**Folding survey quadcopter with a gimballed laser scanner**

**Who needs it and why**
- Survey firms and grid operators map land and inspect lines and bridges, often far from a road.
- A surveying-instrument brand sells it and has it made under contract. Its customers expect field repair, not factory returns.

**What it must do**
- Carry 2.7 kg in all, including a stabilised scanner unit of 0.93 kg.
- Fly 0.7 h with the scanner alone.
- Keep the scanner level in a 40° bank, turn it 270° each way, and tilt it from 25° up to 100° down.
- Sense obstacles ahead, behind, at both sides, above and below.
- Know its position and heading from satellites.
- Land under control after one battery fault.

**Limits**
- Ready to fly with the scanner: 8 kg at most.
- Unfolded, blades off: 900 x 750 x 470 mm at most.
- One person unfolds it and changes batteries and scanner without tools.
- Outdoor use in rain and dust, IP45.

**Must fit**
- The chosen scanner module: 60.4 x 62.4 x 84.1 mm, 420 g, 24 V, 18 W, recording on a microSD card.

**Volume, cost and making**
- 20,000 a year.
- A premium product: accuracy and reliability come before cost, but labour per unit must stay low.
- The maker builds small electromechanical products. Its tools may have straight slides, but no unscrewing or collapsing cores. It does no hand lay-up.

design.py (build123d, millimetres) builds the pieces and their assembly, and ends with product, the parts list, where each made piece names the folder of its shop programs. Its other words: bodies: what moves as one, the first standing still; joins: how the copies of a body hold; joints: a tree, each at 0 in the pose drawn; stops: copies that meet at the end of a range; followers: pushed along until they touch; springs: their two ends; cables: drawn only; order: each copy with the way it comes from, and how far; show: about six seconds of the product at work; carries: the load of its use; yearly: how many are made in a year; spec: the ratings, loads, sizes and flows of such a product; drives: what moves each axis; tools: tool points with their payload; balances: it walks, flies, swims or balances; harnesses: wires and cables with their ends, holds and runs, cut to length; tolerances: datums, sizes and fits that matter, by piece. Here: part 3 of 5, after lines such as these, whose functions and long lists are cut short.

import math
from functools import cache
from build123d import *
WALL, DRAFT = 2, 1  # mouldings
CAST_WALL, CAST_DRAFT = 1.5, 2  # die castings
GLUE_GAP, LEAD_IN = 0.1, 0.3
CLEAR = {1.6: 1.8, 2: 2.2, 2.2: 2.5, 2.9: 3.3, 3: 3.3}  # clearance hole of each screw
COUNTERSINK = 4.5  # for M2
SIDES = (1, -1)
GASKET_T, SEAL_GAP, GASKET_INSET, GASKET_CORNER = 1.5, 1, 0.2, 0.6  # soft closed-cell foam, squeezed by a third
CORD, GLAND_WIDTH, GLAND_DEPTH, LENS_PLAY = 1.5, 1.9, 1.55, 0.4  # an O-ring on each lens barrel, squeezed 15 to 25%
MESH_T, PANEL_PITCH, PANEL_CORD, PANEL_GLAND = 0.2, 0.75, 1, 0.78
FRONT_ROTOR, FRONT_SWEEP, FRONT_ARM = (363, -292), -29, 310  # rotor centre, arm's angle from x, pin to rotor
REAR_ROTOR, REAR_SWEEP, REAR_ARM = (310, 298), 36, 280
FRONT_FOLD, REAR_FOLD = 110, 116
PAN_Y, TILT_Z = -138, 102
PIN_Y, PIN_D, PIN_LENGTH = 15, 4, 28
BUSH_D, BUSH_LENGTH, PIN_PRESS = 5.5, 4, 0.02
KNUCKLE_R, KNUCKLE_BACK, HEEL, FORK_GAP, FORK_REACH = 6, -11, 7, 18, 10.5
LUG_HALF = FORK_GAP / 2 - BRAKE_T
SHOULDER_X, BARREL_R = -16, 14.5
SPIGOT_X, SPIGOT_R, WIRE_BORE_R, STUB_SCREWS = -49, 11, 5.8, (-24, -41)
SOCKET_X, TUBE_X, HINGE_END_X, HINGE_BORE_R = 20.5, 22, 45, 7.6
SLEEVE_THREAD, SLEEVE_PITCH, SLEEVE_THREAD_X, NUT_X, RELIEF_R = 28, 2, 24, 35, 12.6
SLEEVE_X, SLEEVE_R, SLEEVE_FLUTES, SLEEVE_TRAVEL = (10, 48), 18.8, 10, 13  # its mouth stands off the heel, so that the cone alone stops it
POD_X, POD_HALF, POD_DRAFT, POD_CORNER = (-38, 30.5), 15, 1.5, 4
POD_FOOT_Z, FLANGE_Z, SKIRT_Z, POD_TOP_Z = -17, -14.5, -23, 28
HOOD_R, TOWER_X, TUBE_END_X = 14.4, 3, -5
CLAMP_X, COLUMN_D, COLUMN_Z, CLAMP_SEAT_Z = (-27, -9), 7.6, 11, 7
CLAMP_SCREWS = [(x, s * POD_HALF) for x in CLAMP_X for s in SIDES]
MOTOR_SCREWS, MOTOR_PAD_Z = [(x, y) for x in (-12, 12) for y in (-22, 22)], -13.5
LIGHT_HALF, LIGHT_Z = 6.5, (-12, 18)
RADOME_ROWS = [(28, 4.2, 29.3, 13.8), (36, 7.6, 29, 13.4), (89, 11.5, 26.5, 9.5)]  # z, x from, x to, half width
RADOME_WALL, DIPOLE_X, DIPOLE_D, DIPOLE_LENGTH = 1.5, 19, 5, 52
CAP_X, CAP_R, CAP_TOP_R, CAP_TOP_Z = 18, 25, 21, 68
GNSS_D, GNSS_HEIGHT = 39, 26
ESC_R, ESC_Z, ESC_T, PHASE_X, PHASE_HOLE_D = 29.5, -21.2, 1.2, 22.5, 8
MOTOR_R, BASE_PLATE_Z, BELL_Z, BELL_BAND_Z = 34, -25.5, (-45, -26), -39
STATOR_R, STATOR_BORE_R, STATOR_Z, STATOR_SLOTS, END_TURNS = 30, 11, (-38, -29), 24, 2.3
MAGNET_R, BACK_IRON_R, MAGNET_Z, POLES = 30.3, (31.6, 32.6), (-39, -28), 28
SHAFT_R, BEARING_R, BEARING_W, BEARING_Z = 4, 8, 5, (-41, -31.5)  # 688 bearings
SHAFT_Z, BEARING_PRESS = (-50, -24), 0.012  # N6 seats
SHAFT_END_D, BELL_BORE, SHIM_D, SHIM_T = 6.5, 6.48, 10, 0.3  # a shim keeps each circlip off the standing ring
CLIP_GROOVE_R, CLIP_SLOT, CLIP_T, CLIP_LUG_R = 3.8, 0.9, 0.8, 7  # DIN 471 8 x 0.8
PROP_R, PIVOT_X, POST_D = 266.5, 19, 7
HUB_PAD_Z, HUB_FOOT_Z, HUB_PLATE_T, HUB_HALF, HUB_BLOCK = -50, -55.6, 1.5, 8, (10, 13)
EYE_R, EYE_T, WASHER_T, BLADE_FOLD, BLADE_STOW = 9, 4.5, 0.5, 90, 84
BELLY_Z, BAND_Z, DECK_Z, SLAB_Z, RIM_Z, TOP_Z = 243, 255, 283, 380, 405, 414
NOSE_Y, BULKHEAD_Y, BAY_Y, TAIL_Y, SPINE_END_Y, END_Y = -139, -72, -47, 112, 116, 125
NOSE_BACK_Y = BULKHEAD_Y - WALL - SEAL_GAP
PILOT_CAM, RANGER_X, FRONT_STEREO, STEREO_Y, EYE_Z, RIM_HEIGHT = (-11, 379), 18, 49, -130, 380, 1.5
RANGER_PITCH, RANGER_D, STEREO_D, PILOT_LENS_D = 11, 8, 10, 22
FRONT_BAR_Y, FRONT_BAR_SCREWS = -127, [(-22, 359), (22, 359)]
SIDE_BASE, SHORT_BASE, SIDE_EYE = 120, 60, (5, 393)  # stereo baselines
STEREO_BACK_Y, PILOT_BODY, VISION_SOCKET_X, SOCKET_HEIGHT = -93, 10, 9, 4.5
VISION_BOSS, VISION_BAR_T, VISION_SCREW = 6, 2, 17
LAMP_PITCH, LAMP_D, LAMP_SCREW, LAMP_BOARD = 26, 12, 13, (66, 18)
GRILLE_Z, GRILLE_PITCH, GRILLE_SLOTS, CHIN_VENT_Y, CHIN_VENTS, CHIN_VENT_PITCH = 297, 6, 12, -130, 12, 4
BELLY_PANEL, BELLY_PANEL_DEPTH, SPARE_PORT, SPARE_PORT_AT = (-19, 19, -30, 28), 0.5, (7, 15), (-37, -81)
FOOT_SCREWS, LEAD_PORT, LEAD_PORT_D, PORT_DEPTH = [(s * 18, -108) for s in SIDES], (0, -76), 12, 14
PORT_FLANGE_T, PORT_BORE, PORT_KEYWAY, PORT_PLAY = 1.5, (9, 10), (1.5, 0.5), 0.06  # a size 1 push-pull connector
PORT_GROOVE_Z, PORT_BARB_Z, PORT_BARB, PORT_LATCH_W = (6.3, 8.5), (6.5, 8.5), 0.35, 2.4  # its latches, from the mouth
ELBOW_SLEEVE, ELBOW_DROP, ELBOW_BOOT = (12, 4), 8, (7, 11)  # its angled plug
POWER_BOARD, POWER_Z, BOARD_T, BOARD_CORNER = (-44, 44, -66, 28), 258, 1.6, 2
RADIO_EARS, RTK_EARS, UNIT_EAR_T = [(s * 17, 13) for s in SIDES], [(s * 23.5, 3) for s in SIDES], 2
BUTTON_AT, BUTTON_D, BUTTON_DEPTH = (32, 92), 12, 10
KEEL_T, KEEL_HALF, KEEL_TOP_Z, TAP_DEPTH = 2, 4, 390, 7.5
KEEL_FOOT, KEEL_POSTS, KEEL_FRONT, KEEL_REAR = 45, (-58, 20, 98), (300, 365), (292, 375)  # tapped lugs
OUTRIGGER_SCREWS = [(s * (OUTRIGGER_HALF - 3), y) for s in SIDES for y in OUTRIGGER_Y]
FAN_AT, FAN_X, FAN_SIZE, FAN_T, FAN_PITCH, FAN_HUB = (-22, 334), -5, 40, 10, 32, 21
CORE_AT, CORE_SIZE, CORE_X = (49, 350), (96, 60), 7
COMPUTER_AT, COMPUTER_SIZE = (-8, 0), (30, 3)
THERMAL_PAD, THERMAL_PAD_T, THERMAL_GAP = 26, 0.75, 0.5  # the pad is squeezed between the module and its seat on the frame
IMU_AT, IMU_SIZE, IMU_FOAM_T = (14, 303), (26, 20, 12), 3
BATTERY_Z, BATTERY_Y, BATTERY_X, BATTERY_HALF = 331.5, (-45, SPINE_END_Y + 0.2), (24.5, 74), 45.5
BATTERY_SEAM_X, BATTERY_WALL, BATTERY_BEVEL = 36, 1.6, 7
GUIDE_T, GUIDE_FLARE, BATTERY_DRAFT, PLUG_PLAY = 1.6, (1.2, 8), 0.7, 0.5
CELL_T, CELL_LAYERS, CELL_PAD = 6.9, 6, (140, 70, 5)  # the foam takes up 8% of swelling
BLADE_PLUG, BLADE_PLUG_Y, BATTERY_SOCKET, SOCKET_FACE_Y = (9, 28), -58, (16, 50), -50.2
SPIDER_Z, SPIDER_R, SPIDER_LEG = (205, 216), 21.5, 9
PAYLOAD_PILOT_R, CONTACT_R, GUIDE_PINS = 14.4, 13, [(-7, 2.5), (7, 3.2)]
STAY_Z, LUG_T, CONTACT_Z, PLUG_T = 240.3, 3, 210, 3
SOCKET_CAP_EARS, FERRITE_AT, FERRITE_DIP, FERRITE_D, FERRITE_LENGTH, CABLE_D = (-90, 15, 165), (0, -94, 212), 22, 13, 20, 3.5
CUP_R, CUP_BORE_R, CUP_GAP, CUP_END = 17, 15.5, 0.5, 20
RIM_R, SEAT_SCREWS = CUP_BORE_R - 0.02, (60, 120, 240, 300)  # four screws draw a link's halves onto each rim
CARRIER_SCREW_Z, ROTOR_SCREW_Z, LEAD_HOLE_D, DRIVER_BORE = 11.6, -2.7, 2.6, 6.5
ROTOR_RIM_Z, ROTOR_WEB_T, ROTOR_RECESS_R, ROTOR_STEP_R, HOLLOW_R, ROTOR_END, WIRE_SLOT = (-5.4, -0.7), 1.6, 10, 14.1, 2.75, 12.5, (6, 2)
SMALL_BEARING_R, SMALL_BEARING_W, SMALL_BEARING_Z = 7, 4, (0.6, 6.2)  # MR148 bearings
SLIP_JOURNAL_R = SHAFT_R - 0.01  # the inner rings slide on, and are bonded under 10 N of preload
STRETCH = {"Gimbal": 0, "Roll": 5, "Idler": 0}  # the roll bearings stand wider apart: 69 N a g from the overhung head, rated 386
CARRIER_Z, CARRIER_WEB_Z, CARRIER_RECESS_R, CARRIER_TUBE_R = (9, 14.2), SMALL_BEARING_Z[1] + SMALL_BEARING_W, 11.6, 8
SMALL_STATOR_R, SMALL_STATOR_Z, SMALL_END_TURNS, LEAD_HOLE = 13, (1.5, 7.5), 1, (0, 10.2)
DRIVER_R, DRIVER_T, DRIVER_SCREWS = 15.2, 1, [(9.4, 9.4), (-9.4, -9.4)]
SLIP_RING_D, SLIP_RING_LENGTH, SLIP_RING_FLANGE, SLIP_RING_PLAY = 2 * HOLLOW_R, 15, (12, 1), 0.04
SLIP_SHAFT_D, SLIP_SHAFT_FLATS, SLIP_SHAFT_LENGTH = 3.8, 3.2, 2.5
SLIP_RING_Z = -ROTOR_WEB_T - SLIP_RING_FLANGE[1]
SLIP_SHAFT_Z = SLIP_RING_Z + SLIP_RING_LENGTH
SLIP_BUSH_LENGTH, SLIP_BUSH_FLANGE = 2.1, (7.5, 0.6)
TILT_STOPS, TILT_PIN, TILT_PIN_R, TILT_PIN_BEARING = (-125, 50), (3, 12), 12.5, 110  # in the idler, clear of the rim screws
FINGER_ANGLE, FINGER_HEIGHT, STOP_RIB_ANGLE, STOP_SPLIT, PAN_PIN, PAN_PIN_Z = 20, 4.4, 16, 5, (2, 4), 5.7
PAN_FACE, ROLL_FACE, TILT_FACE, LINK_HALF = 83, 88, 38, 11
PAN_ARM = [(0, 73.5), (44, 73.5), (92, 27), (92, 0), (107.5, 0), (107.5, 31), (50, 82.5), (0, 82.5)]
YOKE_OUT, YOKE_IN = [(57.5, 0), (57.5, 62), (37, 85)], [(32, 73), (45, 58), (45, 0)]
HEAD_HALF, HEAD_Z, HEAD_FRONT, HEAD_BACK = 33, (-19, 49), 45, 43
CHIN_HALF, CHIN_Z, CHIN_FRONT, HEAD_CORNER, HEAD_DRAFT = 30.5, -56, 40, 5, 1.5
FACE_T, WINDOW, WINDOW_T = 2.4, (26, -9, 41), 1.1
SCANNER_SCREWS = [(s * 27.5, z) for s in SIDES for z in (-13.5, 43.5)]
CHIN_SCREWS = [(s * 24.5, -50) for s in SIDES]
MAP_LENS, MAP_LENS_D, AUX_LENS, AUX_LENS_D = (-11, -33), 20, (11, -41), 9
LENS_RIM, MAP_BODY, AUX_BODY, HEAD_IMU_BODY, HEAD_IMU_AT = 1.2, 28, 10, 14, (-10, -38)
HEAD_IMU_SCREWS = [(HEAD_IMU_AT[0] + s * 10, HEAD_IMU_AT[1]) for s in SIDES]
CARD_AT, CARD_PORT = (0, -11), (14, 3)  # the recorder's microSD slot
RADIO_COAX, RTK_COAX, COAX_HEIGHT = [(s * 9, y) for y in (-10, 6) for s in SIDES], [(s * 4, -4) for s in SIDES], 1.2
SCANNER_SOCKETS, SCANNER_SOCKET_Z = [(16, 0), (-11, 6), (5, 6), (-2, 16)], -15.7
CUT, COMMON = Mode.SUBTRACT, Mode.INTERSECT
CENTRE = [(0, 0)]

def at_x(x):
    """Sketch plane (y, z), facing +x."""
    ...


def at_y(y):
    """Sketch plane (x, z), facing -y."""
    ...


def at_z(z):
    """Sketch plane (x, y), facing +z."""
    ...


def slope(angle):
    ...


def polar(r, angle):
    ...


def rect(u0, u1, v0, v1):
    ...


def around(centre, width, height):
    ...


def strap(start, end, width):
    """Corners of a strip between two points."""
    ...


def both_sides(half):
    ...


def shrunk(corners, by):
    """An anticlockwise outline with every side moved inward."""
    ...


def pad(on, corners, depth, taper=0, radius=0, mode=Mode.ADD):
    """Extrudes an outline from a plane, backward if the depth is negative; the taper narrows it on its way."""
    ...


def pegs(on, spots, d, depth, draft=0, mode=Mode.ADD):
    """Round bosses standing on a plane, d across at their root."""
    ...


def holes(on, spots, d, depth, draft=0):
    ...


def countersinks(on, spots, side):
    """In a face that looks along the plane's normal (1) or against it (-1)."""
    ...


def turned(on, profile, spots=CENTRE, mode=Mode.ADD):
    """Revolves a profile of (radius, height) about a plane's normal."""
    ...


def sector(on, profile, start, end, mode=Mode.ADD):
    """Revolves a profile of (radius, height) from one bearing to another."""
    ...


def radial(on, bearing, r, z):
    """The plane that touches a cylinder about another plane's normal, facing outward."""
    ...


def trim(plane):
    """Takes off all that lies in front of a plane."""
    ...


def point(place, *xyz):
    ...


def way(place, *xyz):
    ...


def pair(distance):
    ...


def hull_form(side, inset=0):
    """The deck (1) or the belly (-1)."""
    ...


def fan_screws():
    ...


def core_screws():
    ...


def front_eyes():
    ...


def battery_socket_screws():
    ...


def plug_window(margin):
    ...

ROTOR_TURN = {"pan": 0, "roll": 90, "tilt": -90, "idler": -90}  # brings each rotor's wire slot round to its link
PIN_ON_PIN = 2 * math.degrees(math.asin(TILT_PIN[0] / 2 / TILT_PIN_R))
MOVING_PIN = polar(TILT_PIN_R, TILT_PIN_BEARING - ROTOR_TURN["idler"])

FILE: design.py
STANDING_PINS = [polar(TILT_PIN_R, TILT_PIN_BEARING + stop - s * PIN_ON_PIN) for s, stop in zip(SIDES, TILT_STOPS)]


def rim_taps(z):
    for bearing in SEAT_SCREWS:
        holes(radial(at_z(0), bearing, CUP_BORE_R, z), CENTRE, 2, -6)


def rotor_profiles(kind):
    """Outside from the shaft's end, and inside from the back."""
    face, land, end = -STRETCH[kind], SHAFT_R + 0.8, ROTOR_END
    (back, ledge), web, shoulder = (face + z for z in ROTOR_RIM_Z), face - ROTOR_WEB_T, face + SMALL_BEARING_Z[kind == "Idler"]
    shaft = [(SLIP_JOURNAL_R - LEAD_IN, end), (SLIP_JOURNAL_R, end - LEAD_IN), (SLIP_JOURNAL_R, shoulder), (land, shoulder), (land, face)]
    flange = [(RIM_R - LEAD_IN, face), (RIM_R, face - LEAD_IN)] if kind == "Idler" else [(ROTOR_STEP_R, face), (ROTOR_STEP_R, ledge), (RIM_R, ledge)]
    return ([*shaft, *flange, (RIM_R, back)],
            [(ROTOR_RECESS_R, back), (ROTOR_RECESS_R, web), (HOLLOW_R + 2, web), (HOLLOW_R + 0.6, web + 0.6), (HOLLOW_R, web + 2), (HOLLOW_R, end - 0.4), (HOLLOW_R + 0.4, end)])

def gimbal_rotor(kind):
    """Flange and hollow shaft in one; the wires run through it and out by a bell mouth and a slot."""
    (outside, inside), face = rotor_profiles(kind), -STRETCH[kind]
    with BuildPart() as rotor:
        turned(at_z(0), outside + inside)
        turned(at_z(CARRIER_WEB_Z + SHIM_T), rect(CLIP_GROOVE_R, SHAFT_R + 1, 0, CLIP_SLOT), mode=CUT)
        rim_taps(face + ROTOR_SCREW_Z)
        if kind == "Idler":
            holes(at_z(0), [MOVING_PIN], TILT_PIN[0] - PIN_PRESS, ROTOR_RIM_Z[0])
        else:
            pad(at_z(face - WIRE_SLOT[1]), strap((0, 0), (CUP_R, 0), WIRE_SLOT[0]), -5, mode=CUT)
    return rotor.part


def make_gimbal_rotor():
    return gimbal_rotor("Gimbal")


def make_roll_rotor():
    return gimbal_rotor("Roll")


def make_idler_rotor():
    return gimbal_rotor("Idler")


def carrier_profiles(kind):
    """Outside and inside from the tube's end, and inside from the top. The idler has one bearing and no stator."""
    (under, top), web, high = CARRIER_Z, CARRIER_WEB_Z, SMALL_BEARING_Z[1]
    seat, stem, ledge = SMALL_BEARING_R - BEARING_PRESS / 2, CARRIER_TUBE_R - 0.02, SMALL_BEARING_R - 0.6
    low, stator = SMALL_BEARING_Z[0] - STRETCH[kind], SMALL_STATOR_Z[1] - STRETCH[kind]
    tube = [(stem - LEAD_IN, low), (stem, low + LEAD_IN), (stem, stator), (stem + 0.8, stator)]
    lower, recess = [(seat + LEAD_IN, low), (seat, low + LEAD_IN), (seat, low + SMALL_BEARING_W), (ledge, low + SMALL_BEARING_W)], CARRIER_RECESS_R
    if kind == "Idler":
        tube, lower, recess = [(stem + 0.8, high - 1)], [(ledge, high - 1)], ROTOR_RECESS_R
    return ([*tube, (stem + 0.8, under), (RIM_R, under), (RIM_R, top)], [*lower, (ledge, high)],
            [(recess, top), (recess, web), (seat + LEAD_IN, web), (seat, web - LEAD_IN), (seat, high)])


def gimbal_carrier(kind):
    (outside, lower, upper), (under, top) = carrier_profiles(kind), CARRIER_Z
    with BuildPart() as carrier:
        turned(at_z(0), [*outside, *upper, *reversed(lower)])
        rim_taps(CARRIER_SCREW_Z)
        if kind == "Idler":
            holes(at_z(under), STANDING_PINS, TILT_PIN[0] - PIN_PRESS, top - under)
        else:
            holes(at_z(under), DRIVER_SCREWS, 1.6, top - under)
            holes(at_z(under), [LEAD_HOLE], LEAD_HOLE_D, top - under)
    return carrier.part


def make_stator_carrier():
    return gimbal_carrier("Gimbal")


def make_roll_carrier():
    return gimbal_carrier("Roll")


def make_idler_carrier():
    return gimbal_carrier("Idler")


def make_gimbal_driver():
    with BuildPart() as board:
        pegs(at_z(0), CENTRE, 2 * DRIVER_R, DRIVER_T)
        holes(at_z(0), CENTRE, DRIVER_BORE, DRIVER_T)
        holes(at_z(0), DRIVER_SCREWS, CLEAR[1.6], DRIVER_T)
    return board.part


def slip_ring_shaft(on, length, play=0):
    """The slip ring's shaft with its two flats, or the room for it."""
    with BuildPart() as shaft:
        pegs(on, CENTRE, SLIP_SHAFT_D + play, length)
        pad(on, around((0, 0), 2 * SLIP_SHAFT_D, SLIP_SHAFT_FLATS + play), length, mode=COMMON)
    return shaft.part


def make_slip_ring_bush():
    """Sits in the pan driver's bore and keeps the slip ring's shaft from turning; it is soft, and follows the shaft's run-out"""
    r, low, (flange, top) = DRIVER_BORE / 2 - 0.02, -SLIP_BUSH_LENGTH, SLIP_BUSH_FLANGE
    with BuildPart() as bush:
        turned(at_z(0), [(0, low), (r - LEAD_IN, low), (r, -DRIVER_T), (r, 0), (flange / 2, 0), (flange / 2, top), (0, top)])
        add(slip_ring_shaft(at_z(low), top - low, GLUE_GAP), mode=CUT)
    return bush.part


# Each motor's place in the gimbal: z from its rotor toward its stator, x toward the pan arm or, for tilt, the yoke.
PAN_MOTOR = Plane((0, 0, PAN_FACE), (0, 1, 0), (0, 0, 1))
ROLL_MOTOR = Plane((0, ROLL_FACE, 0), (0, 0, 1), (0, 1, 0))
TILT_MOTOR, TILT_IDLER = (Plane((s * TILT_FACE, 0, 0), (0, 1, 0), (s, 0, 0)) for s in SIDES)
# The rims that each link holds: their motor's plane, turned as the part is, and the height of their screws.
HOUSING_SEATS = [(PAN_MOTOR.offset(TILT_Z), CARRIER_SCREW_Z)]
PAN_ARM_SEATS = [(PAN_MOTOR, ROTOR_SCREW_Z), (ROLL_MOTOR, CARRIER_SCREW_Z)]
YOKE_SEATS = [(Plane(ROLL_MOTOR.location * Rot(0, 0, ROTOR_TURN["roll"])), ROTOR_SCREW_Z - STRETCH["Roll"]), (TILT_MOTOR, CARRIER_SCREW_Z), (TILT_IDLER, CARRIER_SCREW_Z)]
HEAD_SEATS = [(Plane(motor.location * Rot(0, 0, ROTOR_TURN["tilt"])), ROTOR_SCREW_Z) for motor in (TILT_MOTOR, TILT_IDLER)]


def cup(motor, depth, inset):
    """A link's end round a stator (depth over 0) or round a rotor's flange; its bottom is a shallow cone."""
    side, r = (1 if depth > 0 else -1), CUP_R - inset
    mouth, bottom = max(side, 0) * CUP_GAP - side * inset, depth - side * inset
    turned(motor, [(0, mouth), (r, mouth), (r, bottom - side * (1 - inset / 2)), (r - 1 + inset / 2, bottom), (0, bottom + side * r * slope(3))])


def seat_faces(seats):
    """Where the heads of the screws round these rims lie."""
    return [radial(motor, bearing, CUP_R, z) for motor, z in seats for bearing in SEAT_SCREWS]


def seat_holes(seats):
    for face in seat_faces(seats):
        holes(face, CENTRE, CLEAR[2], -CAST_WALL - 0.5)
        holes(face.offset(1), CENTRE, COUNTERSINK + 2, (CLEAR[2] - COUNTERSINK) / 2 - 1, 45)  # the countersink runs out in a wall beside it


def drilled(casting, seats):
    with BuildPart() as half:
        add(casting)
        seat_holes(seats)
    return half.part


def pan_arm_form(inset=0):
    with BuildPart() as form:
        cup(PAN_MOTOR, PAN_ARM[0][1] - PAN_FACE - 0.2, inset)
        cup(ROLL_MOTOR, CUP_END, inset)
        split(bisect_by=Plane.YZ)
        with BuildPart() as beam:
            pad(at_x(0), shrunk(PAN_ARM, inset), LINK_HALF - inset, 3, 3.5 - inset)
            chamfer(beam.edges().group_by(Axis.X)[-1], 1.6 - inset * 0.6)
    return form.part


def pan_arm_casting(side):
    """The halves of a link stay apart by the sealant's gap, so that they grip the motors. The left one has the finger of the pan stop."""
    with BuildPart() as arm:
        add(pan_arm_form())
        add(pan_arm_form(CAST_WALL), mode=CUT)
        if side > 0:
            sector(at_z(PAN_FACE), rect(CUP_BORE_R, CUP_R - 0.2, 0, FINGER_HEIGHT), 90 - FINGER_ANGLE, 90)
        split(bisect_by=at_x(GLUE_GAP / 2))
        if side < 0:
            mirror(about=Plane.YZ, mode=Mode.REPLACE)
    return arm.part


def make_left_pan_arm():
    return drilled(pan_arm_casting(1), PAN_ARM_SEATS)


def make_right_pan_arm():
    return drilled(pan_arm_casting(-1), PAN_ARM_SEATS)


def yoke_form(inset=0):
    with BuildPart() as form:
        cup(ROLL_MOTOR, YOKE_IN[0][1] - ROLL_FACE - 0.2, inset)
        cup(TILT_MOTOR, CUP_END, inset)
        cup(TILT_IDLER, CUP_END, inset)
        split(bisect_by=Plane.XY)
        with BuildPart() as beam:
            pad(at_z(0), shrunk([*both_sides(YOKE_OUT), *both_sides(YOKE_IN[::-1])[::-1]], inset), LINK_HALF - inset, 3, 3.5 - inset)
            chamfer(beam.edges().group_by(Axis.Z)[-1], 1.6 - inset * 0.6)
    return form.part


def yoke_casting():
    with BuildPart() as yoke:
        add(yoke_form())
        add(yoke_form(CAST_WALL), mode=CUT)
        split(bisect_by=at_z(GLUE_GAP / 2))
    return yoke.part


def make_yoke_half():
    return drilled(yoke_casting(), YOKE_SEATS)


def head_form(side, inset=0):
    """The front (1) or rear (-1) half of the head: scanner box, camera chin and two trunnion collars."""
    box, chin = (HEAD_FRONT - (FACE_T if inset else 0), CHIN_FRONT - inset) if side > 0 else (inset - HEAD_BACK, inset - HEAD_BACK)
    with BuildPart() as form:
        pegs(at_x(-TILT_FACE - inset), CENTRE, 2 * (CUP_R - inset), 2 * (TILT_FACE + inset))
        split(bisect_by=Plane.XZ, keep=Keep.TOP if side > 0 else Keep.BOTTOM)
        pad(at_y(0), shrunk(rect(-HEAD_HALF, HEAD_HALF, *HEAD_Z), inset), box, HEAD_DRAFT, HEAD_CORNER - inset)
        pad(at_y(0), shrunk(rect(-CHIN_HALF, CHIN_HALF, CHIN_Z, 0), inset), chin, HEAD_DRAFT, HEAD_CORNER - inset)
        if not inset:
            fillet(form.faces().sort_by(Axis.Y)[0 if side > 0 else -1].edges(), 1.4)
    return form.part


def head_half(side):
    with BuildPart() as half:
        add(head_form(side))
        add(head_form(side, CAST_WALL), mode=CUT)
        trim(Plane((0, -side * GLUE_GAP / 2, 0), z_dir=(0, side, 0)))
        holes(at_y(0), SCANNER_SCREWS, CLEAR[2], side * HEAD_FRONT)
        countersinks(at_y(-HEAD_FRONT if side > 0 else HEAD_BACK), SCANNER_SCREWS, side)
    return half.part


def window_outline(inset=0):
    half, low, top = WINDOW
    return shrunk(both_sides([(half - 2.5, low), (half, low + 2.5), (half, top - 2.5), (half - 2.5, top)]), inset)


def head_front_casting():
    with BuildPart() as shell:
        add(head_half(1))
        pad(at_y(-HEAD_FRONT), window_outline(-0.25), -WINDOW_T, 6, mode=CUT)
        pad(at_y(WINDOW_T - HEAD_FRONT), window_outline(2), WINDOW_T - FACE_T, 6, mode=CUT)
        for lens, d in ((MAP_LENS, MAP_LENS_D), (AUX_LENS, AUX_LENS_D)):
            pegs(at_y(-CHIN_FRONT), [lens], d + 5, LENS_RIM, 15)
            holes(at_y(-CHIN_FRONT - LENS_RIM), [lens], d + 0.1, -LENS_RIM - CAST_WALL, -3)
        holes(at_y(0), CHIN_SCREWS, CLEAR[2], CHIN_FRONT)
        countersinks(at_y(-CHIN_FRONT), CHIN_SCREWS, 1)
    return shell.part


def make_head_front():
    return drilled(head_front_casting(), HEAD_SEATS)


def head_back_casting():
    with BuildPart() as shell:
        add(head_half(-1))
        holes(at_y(0), HEAD_IMU_SCREWS, CLEAR[2], -HEAD_BACK)
        countersinks(at_y(HEAD_BACK), HEAD_IMU_SCREWS, -1)
        for k in range(-3, 4):  # cooling ribs
            pad(at_y(HEAD_BACK), around((6 * k, sum(HEAD_Z) / 2), 2, 42), -2, 8, 0.8)
        pad(at_y(HEAD_BACK), around(CARD_AT, *CARD_PORT), CAST_WALL, -6, 1, CUT)
    return shell.part


def make_head_back():
    return drilled(head_back_casting(), HEAD_SEATS)


def bung(size, wall):
    """A rubber flap whose flared plug fills an opening."""
    with BuildPart() as part:
        pad(at_z(0), shrunk(around((0, 0), *size), -1.5), 1.2, 10, 2)
        pad(at_z(0), shrunk(around((0, 0), *size), -0.04), 0.1 - wall, -6, 1)
    return part.part


def make_card_door():
    """Over the microSD slot"""
    return bung(CARD_PORT, CAST_WALL)


def make_port_cover():
    """Closes the belly's way for a second payload's lead."""
    return bung(SPARE_PORT, WALL)


# ======== Bought parts ========
def ring(profile):
    with BuildPart() as part:
        turned(at_z(0), profile)
    return part.part


def washer(bore, outside, thickness):
    return ring(rect(bore / 2, outside / 2, 0, thickness))


def dowel(d, length):
    return ring([(0, 0), (0.45 * d, 0), (d / 2, 0.17 * d), (d / 2, length - 0.17 * d), (0.45 * d, length), (0, length)])


def o_ring(bore, cord):
    with BuildPart() as part:
        Torus((bore + cord) / 2, cord / 2)
    return part.part


def make_screw(name):
    """Socket cap (ISO4762), button (ISO7380), countersunk (ISO10642) or thread-forming pan head."""
    kind, size = name.split()
    d, length = map(float, size.lstrip("M").split("x"))
    height = {"ISO4762": 1, "ISO7380": 0.55, "ISO10642": 0, "TAPPING": 0.83}[kind] * d
    shoulder, crown = (0.9 * height, 0.87 * d) if kind == "ISO4762" else (0.45 * height, 0.55 * d)
    tip_r, tip = (0.1 * d, 0.8 * d) if kind == "TAPPING" else (0.38 * d, 0.12 * d)
    head = [(d / 2, 0), (0.94 * d, 0), (0.94 * d, shoulder), (crown, height)] if height else [(d / 2, -0.62 * d), (1.12 * d, 0)]
    with BuildPart() as screw:
        turned(at_z(0), [(0, -length), (tip_r, -length), (d / 2, tip - length), *head, (0, height)])
        pad(at_z(height), [polar(0.4 * d, 60 * k) for k in range(6)], -0.6 * (height or 0.7 * d), mode=CUT)
    return screw.part


def make_propeller_screw():
    """Flanged button head, which spans the post's tip."""
    with BuildPart() as screw:
        add(make_screw(SCREWS["Long screw"]))
        pegs(at_z(0), CENTRE, 6.9, 0.6)
    return screw.part


def bearing_ring(outer, r, width):
    """Inner or outer ring of a sealed ball bearing on an 8 mm shaft."""
    land = SHAFT_R + 0.325 * (r - SHAFT_R)
    if not outer:
        return ring(rect(SHAFT_R, land, 0, width))
    rim = r - land + SHAFT_R
    return ring([(land + 0.05, 0.3), (rim, 0.3), (rim, 0), (r, 0), (r, width), (rim, width), (rim, width - 0.3), (land + 0.05, width - 0.3)])


def make_circlip():
    with BuildPart() as clip:
        with BuildSketch():
            with Locations((0, 0.3)):
                Circle(CLIP_GROOVE_R + 1.2)
            Rectangle(6.6, CLIP_LUG_R, align=(Align.CENTER, Align.MAX))
            Circle(CLIP_LUG_R, mode=COMMON)
            Circle(CLIP_GROOVE_R, mode=CUT)
            Rectangle(1.8, CLIP_LUG_R, align=(Align.CENTER, Align.MAX), mode=CUT)
            with Locations([(s * 2.1, -5.4) for s in SIDES]):
                Circle(0.6, mode=CUT)
        extrude(amount=CLIP_T)
    return clip.part


def wound_stator(bore, r, low, high, slots, end_turns):
    """Laminated core with a coil on each tooth."""
    root = (bore + r) / 2 if slots > 12 else bore + 1.2
    coil = 2 * root * math.sin(math.pi / slots) - 0.3
    with BuildPart() as stator:
        with BuildSketch(at_z(low)):
            Circle(r)
            Circle(0.95 * r, mode=CUT)
            with PolarLocations(r, slots, 180 / slots):
                Rectangle(0.2 * r, 0.05 * r, mode=CUT)
            Circle(root)
            Circle(bore, mode=CUT)
            with PolarLocations((root + 0.96 * r) / 2 - 0.2, slots):
                Rectangle(0.96 * r - root + 0.4, 0.4 * coil)
        extrude(amount=high - low)
        with BuildSketch(at_z(low - end_turns)):
            with PolarLocations((root + 0.93 * r) / 2 + 0.1, slots):
                Rectangle(0.93 * r - root - 0.2, coil)
        extrude(amount=high - low + 2 * end_turns)
    return stator.part


def make_rotor_stator():
    return wound_stator(STATOR_BORE_R, STATOR_R, *STATOR_Z, STATOR_SLOTS, END_TURNS)


def make_gimbal_stator():
    return wound_stator(CARRIER_TUBE_R, SMALL_STATOR_R, *SMALL_STATOR_Z, 12, SMALL_END_TURNS)


def magnet_ring(inner, iron, low, high, start, poles):
    with BuildPart() as part:
        turned(at_z(0), rect(*iron, low, high))
        with BuildSketch(at_z(start)):
            with PolarLocations((inner + iron[0]) / 2, poles):
                Rectangle(iron[0] - inner, 5 * inner / poles)
        extrude(amount=high - start)
    return part.part


def make_rotor_magnets():
    return magnet_ring(MAGNET_R, BACK_IRON_R, *MAGNET_Z, MAGNET_Z[0] + 0.5, POLES)


def make_gimbal_magnets():
    return magnet_ring(SMALL_STATOR_R + 0.22, (ROTOR_STEP_R + 0.02, CUP_BORE_R - 0.5), ROTOR_RIM_Z[1], SMALL_STATOR_Z[1], SMALL_STATOR_Z[0], 14)


def make_encoder_ring():
    return washer(2 * SHAFT_R + 0.03, 12, 1)


def make_slip_ring_case():
    """Holds the brushes and the shaft's bearings. Its flange seats in the pan rotor's recess."""
    r, flange = (SLIP_RING_D - SLIP_RING_PLAY) / 2, SLIP_RING_FLANGE[0] / 2
    return ring([(0, SLIP_RING_Z), (flange, SLIP_RING_Z), (flange, -ROTOR_WEB_T), (r, -ROTOR_WEB_T), (r, SLIP_SHAFT_Z - LEAD_IN), (r - LEAD_IN, SLIP_SHAFT_Z), (0, SLIP_SHAFT_Z)])


def make_slip_ring_shaft():
    return slip_ring_shaft(at_z(SLIP_SHAFT_Z), SLIP_SHAFT_LENGTH)


def lenses(on, spots, d, length):
    """Lens barrels that end on a plane, each with an O-ring groove, and its glass sunk in a hood."""
    back, front = -GLAND_DEPTH - GLAND_WIDTH / 2, GLAND_WIDTH / 2 - GLAND_DEPTH
    turned(on, [(0, -length), (d / 2, -length), (d / 2, back), (d / 2 - 1, back), (d / 2 - 1, front), (d / 2, front), (d / 2, 0),
                (0.42 * d, 0), (0.27 * d, -0.14 * d), (0.15 * d, -0.09 * d), (0, -0.07 * d)], spots)


def lead_socket(on, spot, height, width=8, depth=5):
    pad(on, around(spot, width, depth), height)
    pad(on.offset(height), around(spot, width - 1.2, depth - 0.7), -0.7 * height, mode=CUT)


def vision_module(baseline):
    """Stereo pair and infrared rangefinder on a rigid bar."""
    bar = at_z(-VISION_BOSS)
    with BuildPart() as module:
        pad(bar, around((0, 0), baseline + 13, 13), -VISION_BAR_T, radius=1)
        for spot, width in (*[(s, 12) for s in pair(baseline / 2)], ((0, 0), 2 * RANGER_PITCH)):
            pad(bar, around(spot, width, 12), VISION_BOSS - 0.5)
        lenses(at_z(WALL + 1), pair(baseline / 2), STEREO_D, 4)
        lenses(at_z(WALL + 1), pair(RANGER_PITCH / 2), RANGER_D, 4)
        holes(bar, pair(VISION_SCREW), CLEAR[2.2], -VISION_BAR_T)
        lead_socket(bar.offset(-VISION_BAR_T), (VISION_SOCKET_X, 0), -SOCKET_HEIGHT)
    return module.part


def make_front_vision_module():
    stereo, ranger = front_eyes()
    bar = at_y(FRONT_BAR_Y)
    with BuildPart() as module:
        pad(bar, rect(-31, 31, FRONT_BAR_SCREWS[0][1] - 4, EYE_Z + 13), -VISION_BAR_T, radius=2)
        holes(bar, [PILOT_CAM], PILOT_LENS_D + 0.1, -VISION_BAR_T)
        holes(bar, FRONT_BAR_SCREWS, CLEAR[2.2], -VISION_BAR_T)
        for s, eye in zip(SIDES, stereo):
            pad(at_z(EYE_Z - 5), strap((s * 30, FRONT_BAR_Y + 1), (s * (FRONT_STEREO - 5), STEREO_BACK_Y - 6), 2), 10)
            pad(at_y(STEREO_BACK_Y), around(eye, 12, 12), 8)
        lenses(at_y(STEREO_Y + 0.5), stereo, STEREO_D, STEREO_BACK_Y - STEREO_Y - 4)
        pad(bar, around((RANGER_X, EYE_Z), 11, 2 * RANGER_PITCH), 9)
        lenses(at_y(NOSE_Y - 2.3), ranger, RANGER_D, 6)
        lead_socket(bar.offset(-VISION_BAR_T), (RANGER_X, EYE_Z), -SOCKET_HEIGHT)
    return module.part


def make_pilot_camera():
    back = FRONT_BAR_Y + VISION_BAR_T
    with BuildPart() as camera:
        pad(at_y(back), around(PILOT_CAM, 26, 26), -PILOT_BODY)
        lenses(at_y(NOSE_Y - 3), [PILOT_CAM], PILOT_LENS_D, back - NOSE_Y + 3)
        lead_socket(at_y(back + PILOT_BODY), PILOT_CAM, -SOCKET_HEIGHT)
    return camera.part


def boxed_unit(width, depth, height, socket_y=None, aerials=(), ears=()):
    with BuildPart() as unit:
        pad(at_z(0), around((0, 0), width, depth), height, radius=2)
        chamfer(unit.edges().group_by(Axis.Z)[-1], 0.5)
        if socket_y:
            lead_socket(at_z(height), (0, socket_y), SOCKET_HEIGHT)
            pegs(at_z(height), aerials, 2, COAX_HEIGHT)  # U.FL receptacles
            pad(at_z(height), around((0, ears[0][1]), 2 * ears[0][0] + 6, 6), -UNIT_EAR_T, radius=2)
            holes(at_z(height), ears, CLEAR[2.2], -UNIT_EAR_T)
    return unit.part


def make_computer_module():
    with BuildPart() as module:
        pad(at_z(0), around((0, 0), COMPUTER_SIZE[0], COMPUTER_SIZE[0]), 1)
        pad(at_z(0), around((0, 0), COMPUTER_SIZE[0] - 3, COMPUTER_SIZE[0] - 3), COMPUTER_SIZE[1])
    return module.part


def make_fan_frame():
    with BuildPart() as frame:
        pad(at_z(0), around((0, 0), FAN_SIZE, FAN_SIZE), FAN_T, radius=3.4)
        holes(at_z(0), CENTRE, FAN_SIZE - 2.6, FAN_T)
        holes(at_z(0), around((0, 0), FAN_PITCH, FAN_PITCH), 3.5, FAN_T)
        pegs(at_z(0), CENTRE, FAN_HUB, 2)
        for k in range(3):
            pad(at_z(0), strap((0, 0), polar(FAN_SIZE / 2 - 0.5, 120 * k - 90), 3.8), 2)
    return frame.part


def make_fan_rotor():
    with BuildPart() as rotor:
        pegs(at_z(2.4), CENTRE, FAN_HUB, FAN_T - 2.9)
        for k in range(7):
            pad(Plane(Rot(0, 0, 360 / 7 * k) * at_x(9).location), strap((-4, 3.3), (4, 8.7), 0.8), 8.5)
    return rotor.part


def make_cell_stack():
    """Twelve pouch cells in six layers, with heater, management board and blade plug."""
    (front, back), floor, half = BATTERY_Y, BATTERY_X[0] + BATTERY_WALL, BATTERY_HALF - 3.5
    with BuildPart() as stack:
        for k in range(CELL_LAYERS):
            pad(at_x(floor + k * CELL_T), rect(front + 9, back - 4, -half, half), CELL_T, 8)
        pad(at_y(front + 9.9), rect(floor + 1, floor + 5 * CELL_T, 4 - half, half - 4), 7)
        pad(at_y(front + 3), around((BATTERY_SEAM_X, 0), *BLADE_PLUG), front + 3 - BLADE_PLUG_Y, radius=1)
        chamfer(stack.edges().group_by(Axis.Y)[0], 0.8)
    return stack.part


def make_battery_socket():
    with BuildPart() as socket:
        pad(at_y(BULKHEAD_Y), around((0, 0), *BATTERY_SOCKET), BULKHEAD_Y - SOCKET_FACE_Y, radius=1.5)
        pad(at_y(BLADE_PLUG_Y), plug_window(2 * PLUG_PLAY), -10, radius=1, mode=CUT)
        chamfer(socket.faces().sort_by(Axis.Y)[-1].inner_wires()[0].edges(), LEAD_IN)
        holes(at_y(BULKHEAD_Y), [(0, z - BATTERY_Z) for _, z in battery_socket_screws()[:2]], 3, -8)
    return socket.part


def make_power_button():
    r = BUTTON_D / 2
    return ring([(0, -BUTTON_DEPTH), (r, -BUTTON_DEPTH), (r, PANEL_GLAND), (r + 1.25, PANEL_GLAND), (r + 1.25, 0), (r + 2.5, 0),
                 (r + 1.5, 1.5), (r - 1, 1.5), (r - 1, 1), (r - 1.4, 1), (r - 1.4, 2), (0, 2.3)])


def make_payload_port():
    """Keyed push-pull socket with sunken contacts."""
    r, face, (bore, depth), (width, height) = LEAD_PORT_D / 2, -PORT_FLANGE_T, PORT_BORE, PORT_KEYWAY
    with BuildPart() as port:
        turned(at_z(0), [(0, face), (r + 2, face), (r + 2.5, 0), (r + 1.25, 0), (r + 1.25, -PANEL_GLAND), (r, -PANEL_GLAND), (r, PORT_DEPTH), (0, PORT_DEPTH)])
        turned(at_z(face), [(0, 0), (bore / 2 + LEAD_IN, 0), (bore / 2, LEAD_IN), (bore / 2, depth), (0, depth)], mode=CUT)
        turned(at_z(face), rect(0, bore / 2 + PORT_BARB + PORT_PLAY, *PORT_GROOVE_Z), mode=CUT)
        pad(at_z(face), strap((0, 0), (0, bore / 2 + height), width), depth, mode=CUT)
    return port.part


def make_cable_plug():
    """Angled push-pull plug, moulded onto the payload cable. Two latches hold it in the port until its sleeve is pulled."""
    (bore, depth), (width, height), (low, high), (boot, reach) = PORT_BORE, PORT_KEYWAY, PORT_BARB_Z, ELBOW_BOOT
    r, shell, tip = (bore - PORT_PLAY) / 2, 0.6, bore / 2 + PORT_BARB
    with BuildPart() as plug:
        pegs(at_z(0), CENTRE, bore + 1, -ELBOW_DROP - boot / 2 - 1)
        fillet(plug.edges().group_by(Axis.Z)[0], 0.8)
        pegs(at_z(0), CENTRE, ELBOW_SLEEVE[0], -ELBOW_SLEEVE[1])
        pegs(at_y(0), [(0, -ELBOW_DROP)], boot, -reach, 4)
        turned(at_z(0), [(r - shell, 0), (r, 0), (r, depth - 2 * LEAD_IN), (r - LEAD_IN, depth - LEAD_IN), (r - shell, depth - LEAD_IN)])
        pad(at_z(0), strap((0, r - shell / 2), (0, r + height), width - PORT_PLAY), high)
        with BuildPart():
            turned(at_z(0), [(r - shell, low), (tip, low), (tip, low + LEAD_IN), (r, high), (r - shell, high)])
            pad(at_z(0), around((0, 0), 2 * bore, PORT_LATCH_W + shell), depth, mode=COMMON)
        for s in SIDES:
            pad(at_z(0), around((0, s * (PORT_LATCH_W + shell) / 2), 2 * bore, shell), depth, mode=CUT)
    return plug.part


def make_panel_nut():
    with BuildPart() as nut:
        pad(at_z(0), [polar(8.6, 60 * k) for k in range(6)], 3)
        holes(at_z(0), CENTRE, BUTTON_D, 3)
    return nut.part


def make_chin_mesh():
    """As it lies on the belly's sloping wall."""
    with BuildPart() as mesh:
        add(hull_form(-1, WALL))
        add(hull_form(-1, WALL + MESH_T), mode=CUT)
        pad(at_z(BELLY_Z), around((0, CHIN_VENT_Y), CHIN_VENTS * CHIN_VENT_PITCH + 2, 11), BAND_Z + 3 - BELLY_Z, mode=COMMON)
    return mesh.part


def make_ferrite():
    r, half = FERRITE_D / 2, FERRITE_LENGTH / 2
    return ring([(CABLE_D / 2, -half), (r - 2, -half), (r, 2 - half), (r, half - 2), (r - 2, half), (CABLE_D / 2, half)])


def make_payload_socket():
    with BuildPart() as socket:
        turned(at_z(0), [(0, CONTACT_Z), (CONTACT_R - 0.05, CONTACT_Z), (CONTACT_R - 0.05, SPIDER_Z[1]), (CONTACT_R + 0.8, SPIDER_Z[1]), (CONTACT_R + 0.8, SPIDER_Z[1] + 1), (0, SPIDER_Z[1] + 1)])
        pad(at_z(SPIDER_Z[1]), around((0, -6), 14, 6), 6)
        pad(at_z(CONTACT_Z), around((0, 0), 20.1, 2.6), 3.5, mode=CUT)
        for y, d in GUIDE_PINS:
            holes(at_z(CONTACT_Z), [(0, y)], d + 0.1, 4.5)
    return socket.part


def make_payload_plug():
    """Strip connector with two unequal guide pins, which enter before the contacts."""
    with BuildPart() as plug:
        pegs(at_z(CONTACT_Z), CENTRE, 2 * CONTACT_R - 0.1, -PLUG_T)
        pad(at_z(CONTACT_Z), around((0, 0), 20, 2.5), 3)
        for y, d in GUIDE_PINS:
            pegs(at_z(CONTACT_Z), [(0, y)], d, 4)
        chamfer(plug.edges().group_by(Axis.Z)[-1], 0.6)
    return plug.part


def make_laser_scanner():
    front, back = FACE_T - HEAD_FRONT, HEAD_BACK - CAST_WALL
    flange = shrunk(rect(-HEAD_HALF, HEAD_HALF, *HEAD_Z), 2.8)
    with BuildPart() as scanner:
        pad(at_y(back), shrunk(flange, 3.5), back - front, radius=4)
        for y, depth in ((front, -6), (back, 6)):
            pad(at_y(y), flange, depth, radius=2.6)
            holes(at_y(y), SCANNER_SCREWS, 2, depth)
        pad(at_y(front), window_outline(4), -1, mode=CUT)
        for k, spot in enumerate(SCANNER_SOCKETS):
            lead_socket(at_z(SCANNER_SOCKET_Z + 3), spot, -3, *((6.3, 3.6) if k else (4.1, 10.8)))
        pad(at_y(back), around(CARD_AT, 11.4, 1.2), 15, mode=CUT)  # takes a microSD card, 11 x 15 x 1
    return scanner.part


def make_scanner_window():
    with BuildPart() as glass:
        pad(at_y(-HEAD_FRONT), window_outline(), -WINDOW_T)
    return glass.part


def make_mapping_camera():
    wall = at_y(CAST_WALL - CHIN_FRONT)
    with BuildPart() as camera:
        pad(wall, around((0, CHIN_SCREWS[0][1]), 54, 5.4), -6, radius=2.5)
        pad(wall, around((MAP_LENS[0], MAP_LENS[1] - 2), 27, 27), -MAP_BODY, radius=2)
        lenses(at_y(-CHIN_FRONT - LENS_RIM), [MAP_LENS], MAP_LENS_D, 8)
        turned(at_y(-CHIN_FRONT - LENS_RIM), [(0, 0), (0, -1.4), (3, -1.8), (5.4, -2.8), (8.4, 0)], [MAP_LENS], CUT)
        holes(wall, CHIN_SCREWS, 2, -6)
    return camera.part


def make_auxiliary_camera():
    with BuildPart() as camera:
        pad(at_y(CAST_WALL - CHIN_FRONT), around(AUX_LENS, 12, 12), -AUX_BODY, radius=1)
        lenses(at_y(-CHIN_FRONT - LENS_RIM), [AUX_LENS], AUX_LENS_D, 6)
    return camera.part


def make_head_imu():
    wall = at_y(HEAD_BACK - CAST_WALL)
    with BuildPart() as unit:
        pad(wall, around(HEAD_IMU_AT, 27, 22), HEAD_IMU_BODY, radius=2)
        holes(wall, HEAD_IMU_SCREWS, 2, 7)
    return unit.part


def make_satellite_antenna():
    r = GNSS_D / 2
    return ring([(0, 0), (r, 0), (r, 6), (r - 5, 6), (r - 6, GNSS_HEIGHT), (0, GNSS_HEIGHT)])


# ======== Where each copy sits, and the order in which it is fitted ========
PLACES, BODIES, JOINS, JOINTS, STOPS, DRIVES, GROUPS = {}, {"frame": []}, [], [], [], [], []
SPRINGS, FOLLOWERS, LANYARDS = [], [], []
UP, DOWN, FORE, AFT, HERE = (0, 0, 1), (0, 0, -1), (0, -1, 0), (0, 1, 0), Location()
FLIP = Rot(180, 0, 0)
SEALANT = "glue"  # a bead of peelable silicone in a screwed seam
# Every machine screw has a locking patch.
SCREWS = {"Cover screw": "ISO7380 M3x8", "Motor screw": "ISO7380 M3x12", "Long screw": "ISO7380 M3x16", "Gimbal screw": "ISO10642 M2x6", "Cap screw": "ISO4762 M2x6", "Driver screw": "ISO4762 M1.6x4",
          "Mount screw": "ISO4762 M2x8", "Clamp screw": "TAPPING 2.2x16", "Sensor screw": "TAPPING 2.2x6.5", "Hull screw": "TAPPING 2.9x9.5", "Foot screw": "TAPPING 2.9x13", "Nose screw": "TAPPING 2.9x22"}
LENS_SEALS = {RANGER_D: "Ranger seal", STEREO_D: "Stereo seal", PILOT_LENS_D: "Pilot seal", MAP_LENS_D: "Mapping seal"}
GRILLE_MIDDLE, MESH_HEIGHT = GRILLE_Z + (GRILLE_SLOTS - 1) * GRILLE_PITCH / 2, GRILLE_SLOTS * GRILLE_PITCH + 2


def place_of(copy):
    piece, _, number = copy.rpartition("-")
    return PLACES[piece][int(number) - 1]

class Group:
    """A sub-assembly, built aside in its own coordinates."""

    def __init__(self, name, at=HERE, body="frame"):
        self.name, self.at, self.body, self.steps = name, at, body, []

    def copy(self, piece, place, body):
        PLACES.setdefault(piece, []).append(self.at * place)
        name = f"{piece}-{len(PLACES[piece])}"
        BODIES.setdefault(body or self.body, []).append(name)
        return name

    def step(self, names, come, travel, **how):
        self.steps.append({"put": names, **({"from": way(self.at, *come), "travel": travel} if come else {}), **how})
        return names

    def put(self, piece, come=None, travel=40, place=HERE, body=None, join=None, **how):
        name = self.step([self.copy(piece, place, body)], come, travel, **how)[0]
        if join:
            JOINS.append([name, *join])
        return name

    def screws(self, piece, seat, spots, body=None):
        """Screws whose heads bear on a plane that faces the driver."""
        return self.step([self.copy(piece, seat.location * Pos(*spot), body) for spot in spots], tuple(seat.z_dir), 22)

    def seat_screws(self, seats, body=None):
        for face in seat_faces(seats):
            self.screws("Gimbal screw", face, CENTRE, body)

    def bearing(self, size, z, come, housing, inner_body):
        outer, inner = self.step([self.copy(f"{size} outer ring", Pos(0, 0, z), None), self.copy(f"{size} inner ring", Pos(0, 0, z), inner_body)], come, 25)
        JOINS.append([outer, housing, "press"])
        return inner

    def gasket(self, piece, middle, come, on):
        """Stuck on one face of a gap, and drawn at its free thickness. middle: the plane halfway across the gap."""
        return self.put(f"{piece} gasket", come, 20, Pos(Vector(come) * (GASKET_T - SEAL_GAP) / 2) * middle.offset(-GASKET_T / 2).location, "frame", (on, "glue"))

    def sealed(self, piece, come, travel, barrels, place=HERE):
        """A camera, with an O-ring rolled onto each barrel beforehand. barrels: front plane, spots and diameter."""
        unit = Group(f"{piece.lower()} {len(PLACES.get(piece, [])) + 1}", self.at * place, self.body)
        name = unit.put(piece)
        for front, spots, d in barrels:
            unit.step([unit.copy(LENS_SEALS[d], front.location * Pos(*spot, -GLAND_DEPTH), None) for spot in spots], tuple(front.z_dir), 6)
        self.take(unit, come, travel)
        return name

    def panel_unit(self, piece, face, flipped=HERE):
        """A button or socket, with its O-ring and nut, in a wall whose outer face is given."""
        out = tuple(face.z_dir)
        self.put("Panel seal", out, 15, face.offset(PANEL_GLAND / 2).location)
        self.put(piece, out, 20, face.location * flipped)
        self.put("Panel nut", tuple(-face.z_dir), 20, face.offset(-WALL).location * FLIP)

    def take(self, group, come=None, travel=60, **how):
        GROUPS.append({"group": group.name, "steps": group.steps})
        self.step([f"@{group.name}"], come, travel, **how)


def facing(plane, side, spots):
    """A plane and spots on it, turned over if side is negative."""
    return (plane, spots) if side > 0 else (Plane(plane.location * FLIP), [(u, -v) for u, v in spots])


def joint(name, kind, on, at, axis, **more):
    JOINTS.append({"name": name, "type": kind, "on": on, "moves": name, "at": point(at, 0, 0, 0), "axis": way(at, *axis), **more})


def fit_motor(tag, pod, spin):
    arm, rotor = f"{tag} arm", f"{tag} rotor"
    bell = Group(f"{tag} bell", spin, rotor)
    cup_ = bell.put("Motor bell")
    magnets = bell.put("Rotor magnets", UP, join=(cup_, "glue"))
    shaft = bell.put("Motor shaft", UP, join=(cup_, "press"))
    motor = Group(f"{tag} motor", pod, arm)
    base = motor.put("Motor base")
    for z, come in zip(BEARING_Z, (DOWN, UP)):
        JOINS.append([motor.bearing("Motor bearing", z, come, base, rotor), shaft, "glue"])
    motor.put("Phase grommet", DOWN, 25, Pos(PHASE_X, 0, BASE_PLATE_Z), join=(base, "press"))
    stator = motor.put("Rotor stator", DOWN, join=(base, "glue"))
    motor.take(bell, DOWN)
    motor.put("Shim", UP, 15, Pos(0, 0, BEARING_Z[1] + BEARING_W), rotor)
    motor.put("Circlip", UP, 15, Pos(0, 0, BEARING_Z[1] + BEARING_W + SHIM_T), rotor, (shaft, "snap"))
    motor.put("Insulator", UP, 15, Pos(0, 0, SKIRT_Z), join=(base, "glue"))
    joint(rotor, "hinge", arm, pod * Pos(0, 0, STATOR_Z[0]), UP)
    DRIVES.append({"joint": rotor, "by": [stator, magnets], "rated": 0.7, "peak": 1.3, "speed": 27000})  # 9.5 and 18 A; 44 N of thrust at full speed
    return motor


def fit_propeller(tag, spin, blade):
    propeller = Group(f"{tag} propeller", spin, f"{tag} rotor")
    hub = propeller.put("Propeller hub")
    for k, turn in enumerate((0, 180), 1):
        name, pivot = f"{tag} blade {k}", Rot(0, 0, turn) * Pos(PIVOT_X, 0, HUB_PAD_Z - WASHER_T - EYE_T / 2)
        propeller.put("Blade washer", DOWN, 15, pivot * Pos(0, 0, EYE_T / 2))
        copy = propeller.put(blade, DOWN, 25, pivot, name)
        spring = propeller.put("Wave washer", DOWN, 15, pivot * Pos(0, 0, -EYE_T / 2 - WASHER_T))
        joint(name, "hinge", f"{tag} rotor", spin * pivot, UP, range=[-BLADE_FOLD, BLADE_FOLD], holds_by=[spring, copy])
        STOPS.extend({"joint": name, "at": s * BLADE_FOLD, "between": [copy, hub]} for s in SIDES)
    propeller.put("Hub plate", DOWN, 15, Pos(0, 0, HUB_FOOT_Z - HUB_PLATE_T))
    return propeller


def fit_arm(tag, at, stub_piece, roll, blade, heading):
    """roll: the hinge's turn about the arm; heading: the propeller's angle from x."""
    front, body = tag.startswith("front"), f"{tag} arm"
    hinge, pod = Rot(roll, 0, 0), Pos(FRONT_ARM if front else REAR_ARM, 0, 0)
    spin = Pos((at * pod).position) * Rot(0, 0, heading)
    beam = Group(f"{tag} beam", at * hinge, body)
    end = beam.put("Hinge end")
    for s in SIDES:
        beam.put("Hinge bush", (0, 0, s), 20, Pos(0, PIN_Y, s * (LUG_HALF - BUSH_LENGTH / 2) - BUSH_LENGTH / 2), join=(end, "press"))
    arm = Group(body, at, body)
    root = arm.put(stub_piece, place=hinge, body="frame")
    arm.take(beam, (1, 0, 0))
    for piece, z in (("Hinge washer", -FORK_GAP / 2), ("Hinge spring", LUG_HALF)):
        arm.put(piece, way(hinge, *AFT), 20, hinge * Pos(0, PIN_Y, z), "frame")
    arm.put("Hinge pin", way(hinge, *UP), 35, hinge * Pos(0, PIN_Y, -PIN_LENGTH / 2), "frame", (root, "press"))
    sleeve = arm.put("Lock sleeve", (1, 0, 0), 50, hinge, f"{tag} sleeve")
    pipe = arm.put("Front arm tube" if front else "Rear arm tube", (1, 0, 0), 40, Pos(TUBE_X, 0, 0) * Rot(0, 90, 0), join=(end, "glue"))
    arm.put("Stub grommet", (-1, 0, 0), 15, Pos(SPIGOT_X, 0, 0) * Rot(0, 90, 0), "frame", (root, "press"))
    arm.put("Stub gasket", (-1, 0, 0), 40, at_x(SHOULDER_X - GASKET_T).location, "frame", (root, "glue"))
    arm.put("Tube grommet", (1, 0, 0), 15, pod * Pos(TUBE_END_X, 0, 0) * Rot(0, -90, 0), join=(pipe, "press"))
    base = arm.put("Pod base", DOWN, 30, pod, join=(pipe, "clamp"))
    arm.put("Speed controller", DOWN, 25, pod * Pos(0, 0, ESC_Z))
    arm.take(fit_motor(tag, at * pod, spin), DOWN, 30)
    arm.screws("Motor screw", Plane(pod).offset(MOTOR_PAD_Z), MOTOR_SCREWS)
    cover = arm.put("Pod cover", UP, 50, pod, join=(pipe, "clamp"))
    JOINS.extend([*seam, SEALANT] for seam in ((cover, base), (base, base.replace("Pod", "Motor"))))
    arm.screws("Clamp screw", Plane(pod).offset(CLAMP_SEAT_Z), CLAMP_SCREWS)
    light = sum(LIGHT_Z) / 2
    arm.put("Pod lens", (1, 0, 0), 15, pod * Pos(POD_X[1] - (light - POD_FOOT_Z) * slope(POD_DRAFT), 0, light) * Rot(0, 90 - POD_DRAFT, 0), join=(cover, "glue"))
    if front:
        mast = Group(f"{tag} mast", at * pod, body)
        radome = mast.put("Radome", join=(cover, "glue"))
        mast.put("Link antenna", DOWN, 70, Pos(DIPOLE_X, 0, RADOME_ROWS[-1][0] - RADOME_WALL - DIPOLE_LENGTH), join=(radome, "glue"))
        arm.take(mast, UP, 20)
    else:
        dish = arm.put("Antenna dish", UP, 20, pod, join=(cover, "glue"))
        arm.put("Satellite antenna", UP, 20, pod * Pos(CAP_X, 0, POD_TOP_Z + WALL + 3), join=(dish, "glue"))
        arm.put("Antenna cap", UP, 50, pod * Pos(CAP_X, 0, POD_TOP_Z + WALL), join=(dish, "glue"))
    arm.take(fit_propeller(tag, spin, blade), DOWN, 30)
    arm.screws("Propeller screw", Plane(at.inverse() * spin * Pos(0, 0, HUB_FOOT_Z - HUB_PLATE_T) * FLIP), pair(PIVOT_X), f"{tag} rotor")
    fold, unlock = FRONT_FOLD if front else REAR_FOLD, 360 * SLEEVE_TRAVEL / SLEEVE_PITCH
    joint(body, "hinge", "frame", at * hinge * Pos(0, PIN_Y), UP, range=[0, fold], holds_by=[sleeve, root], after=before_folding(tag))
    joint(f"{tag} sleeve", "screw", body, at * Pos(SLEEVE_THREAD_X, 0), (1, 0, 0), pitch=SLEEVE_PITCH, range=[0, unlock], comes_out=True)
    STOPS.extend({"joint": body, "at": angle, "between": [end, root]} for angle in (0, fold))
    return arm


def before_folding(tag):
    """The sleeve is run back and the blades are laid together; a front arm waits for the rear arm of its side."""
    moves = {f"{tag} sleeve": 360 * SLEEVE_TRAVEL / SLEEVE_PITCH, f"{tag} blade 1": BLADE_STOW, f"{tag} blade 2": -BLADE_STOW, f"{tag} rotor": STOW_TURN[tag]}
    rear = tag.replace("front", "rear")
    return moves if rear == tag else {**before_folding(rear), f"{rear} arm": REAR_FOLD, **moves}


def fit_vision(group, piece, seat):
    front, baseline = at_z(WALL + 1), SIDE_BASE if piece.startswith("Side") else SHORT_BASE
    group.sealed(piece, tuple(-seat.z_dir), 30, [(front, pair(baseline / 2), STEREO_D), (front, pair(RANGER_PITCH / 2), RANGER_D)], seat.location)
    group.screws("Sensor screw", *facing(seat.offset(-VISION_BOSS - VISION_BAR_T), -1, pair(VISION_SCREW)))


def fit_lamps(group, cover, seat):
    for spot in ((0, 0), *pair(LAMP_PITCH)):
        group.put("Lamp lens", tuple(-seat.z_dir), 30, seat.location * Pos(*spot), join=(cover, "glue"))
    group.put("Lamp board", tuple(-seat.z_dir), 30, seat.offset(-VISION_BOSS - BOARD_T).location)
    group.screws("Sensor screw", *facing(seat.offset(-VISION_BOSS - BOARD_T), -1, pair(LAMP_SCREW)))


def fit_upper_works():
    deck = Group("deck")
    deck.gasket("Deck", at_z(DECK_Z + SEAL_GAP / 2), UP, deck.put("Deck"))
    spine = Group("spine")
    frame = spine.put("Centre frame")
    fan = Plane((FAN_X - FAN_T, *FAN_AT), (0, 1, 0), (1, 0, 0)).location  # draws through the frame, blows into the duct
    spine.step([spine.copy("Fan frame", fan, None), spine.copy("Fan rotor", fan, "fan")], (-1, 0, 0), 40)
    joint("fan", "hinge", "frame", fan, UP)
    spine.screws("Long screw", *facing(at_x(FAN_X - FAN_T), -1, fan_screws()))
    board = Group("core", at_x(CORE_X).location * Pos(*CORE_AT))
    board.put("Computer module", DOWN, 10, Pos(*COMPUTER_AT) * FLIP, join=(board.put("Core board"), "solder"))
    spine.put("Thermal pad", (1, 0, 0), 30, board.at * Pos(*COMPUTER_AT, -COMPUTER_SIZE[1] - THERMAL_GAP), join=(frame, "glue"))
    spine.take(board, (1, 0, 0), 30)
    spine.screws("Cover screw", at_x(CORE_X + BOARD_T), core_screws())
    seat = at_x(KEEL_T / 2).location * Pos(*IMU_AT)
    spine.put("Inertial module", (1, 0, 0), 30, seat * Pos(0, 0, IMU_FOAM_T), join=(spine.put("Isolator pad", (1, 0, 0), 30, seat, join=(frame, "glue")), "glue"))
    deck.take(spine, UP, 20)
    deck.screws("Cover screw", *facing(at_z(DECK_Z - WALL), -1, [(0, KEEL_FOOT), *OUTRIGGER_SCREWS]))
    wall = Group("bulkhead")
    plate = wall.put("Bulkhead")
    wall.gasket("Nose", at_y(NOSE_BACK_Y + SEAL_GAP / 2), FORE, plate)
    wall.gasket("Bulkhead", at_y(BULKHEAD_Y + SEAL_GAP / 2), AFT, plate)
    for s in SIDES:
        at = Pos(s * BATTERY_SEAM_X, 0, BATTERY_Z)
        wall.gasket("Socket", Plane(at * at_y(SOCKET_FACE_Y + SEAL_GAP / 2).location), AFT, wall.put("Battery socket", AFT, 20, at))
    wall.screws("Cover screw", at_y(BULKHEAD_Y - WALL), battery_socket_screws())
    deck.take(wall, FORE, 30)
    deck.screws("Cover screw", at_y(BULKHEAD_Y - WALL), [(0, z) for z in KEEL_FRONT])
    return deck
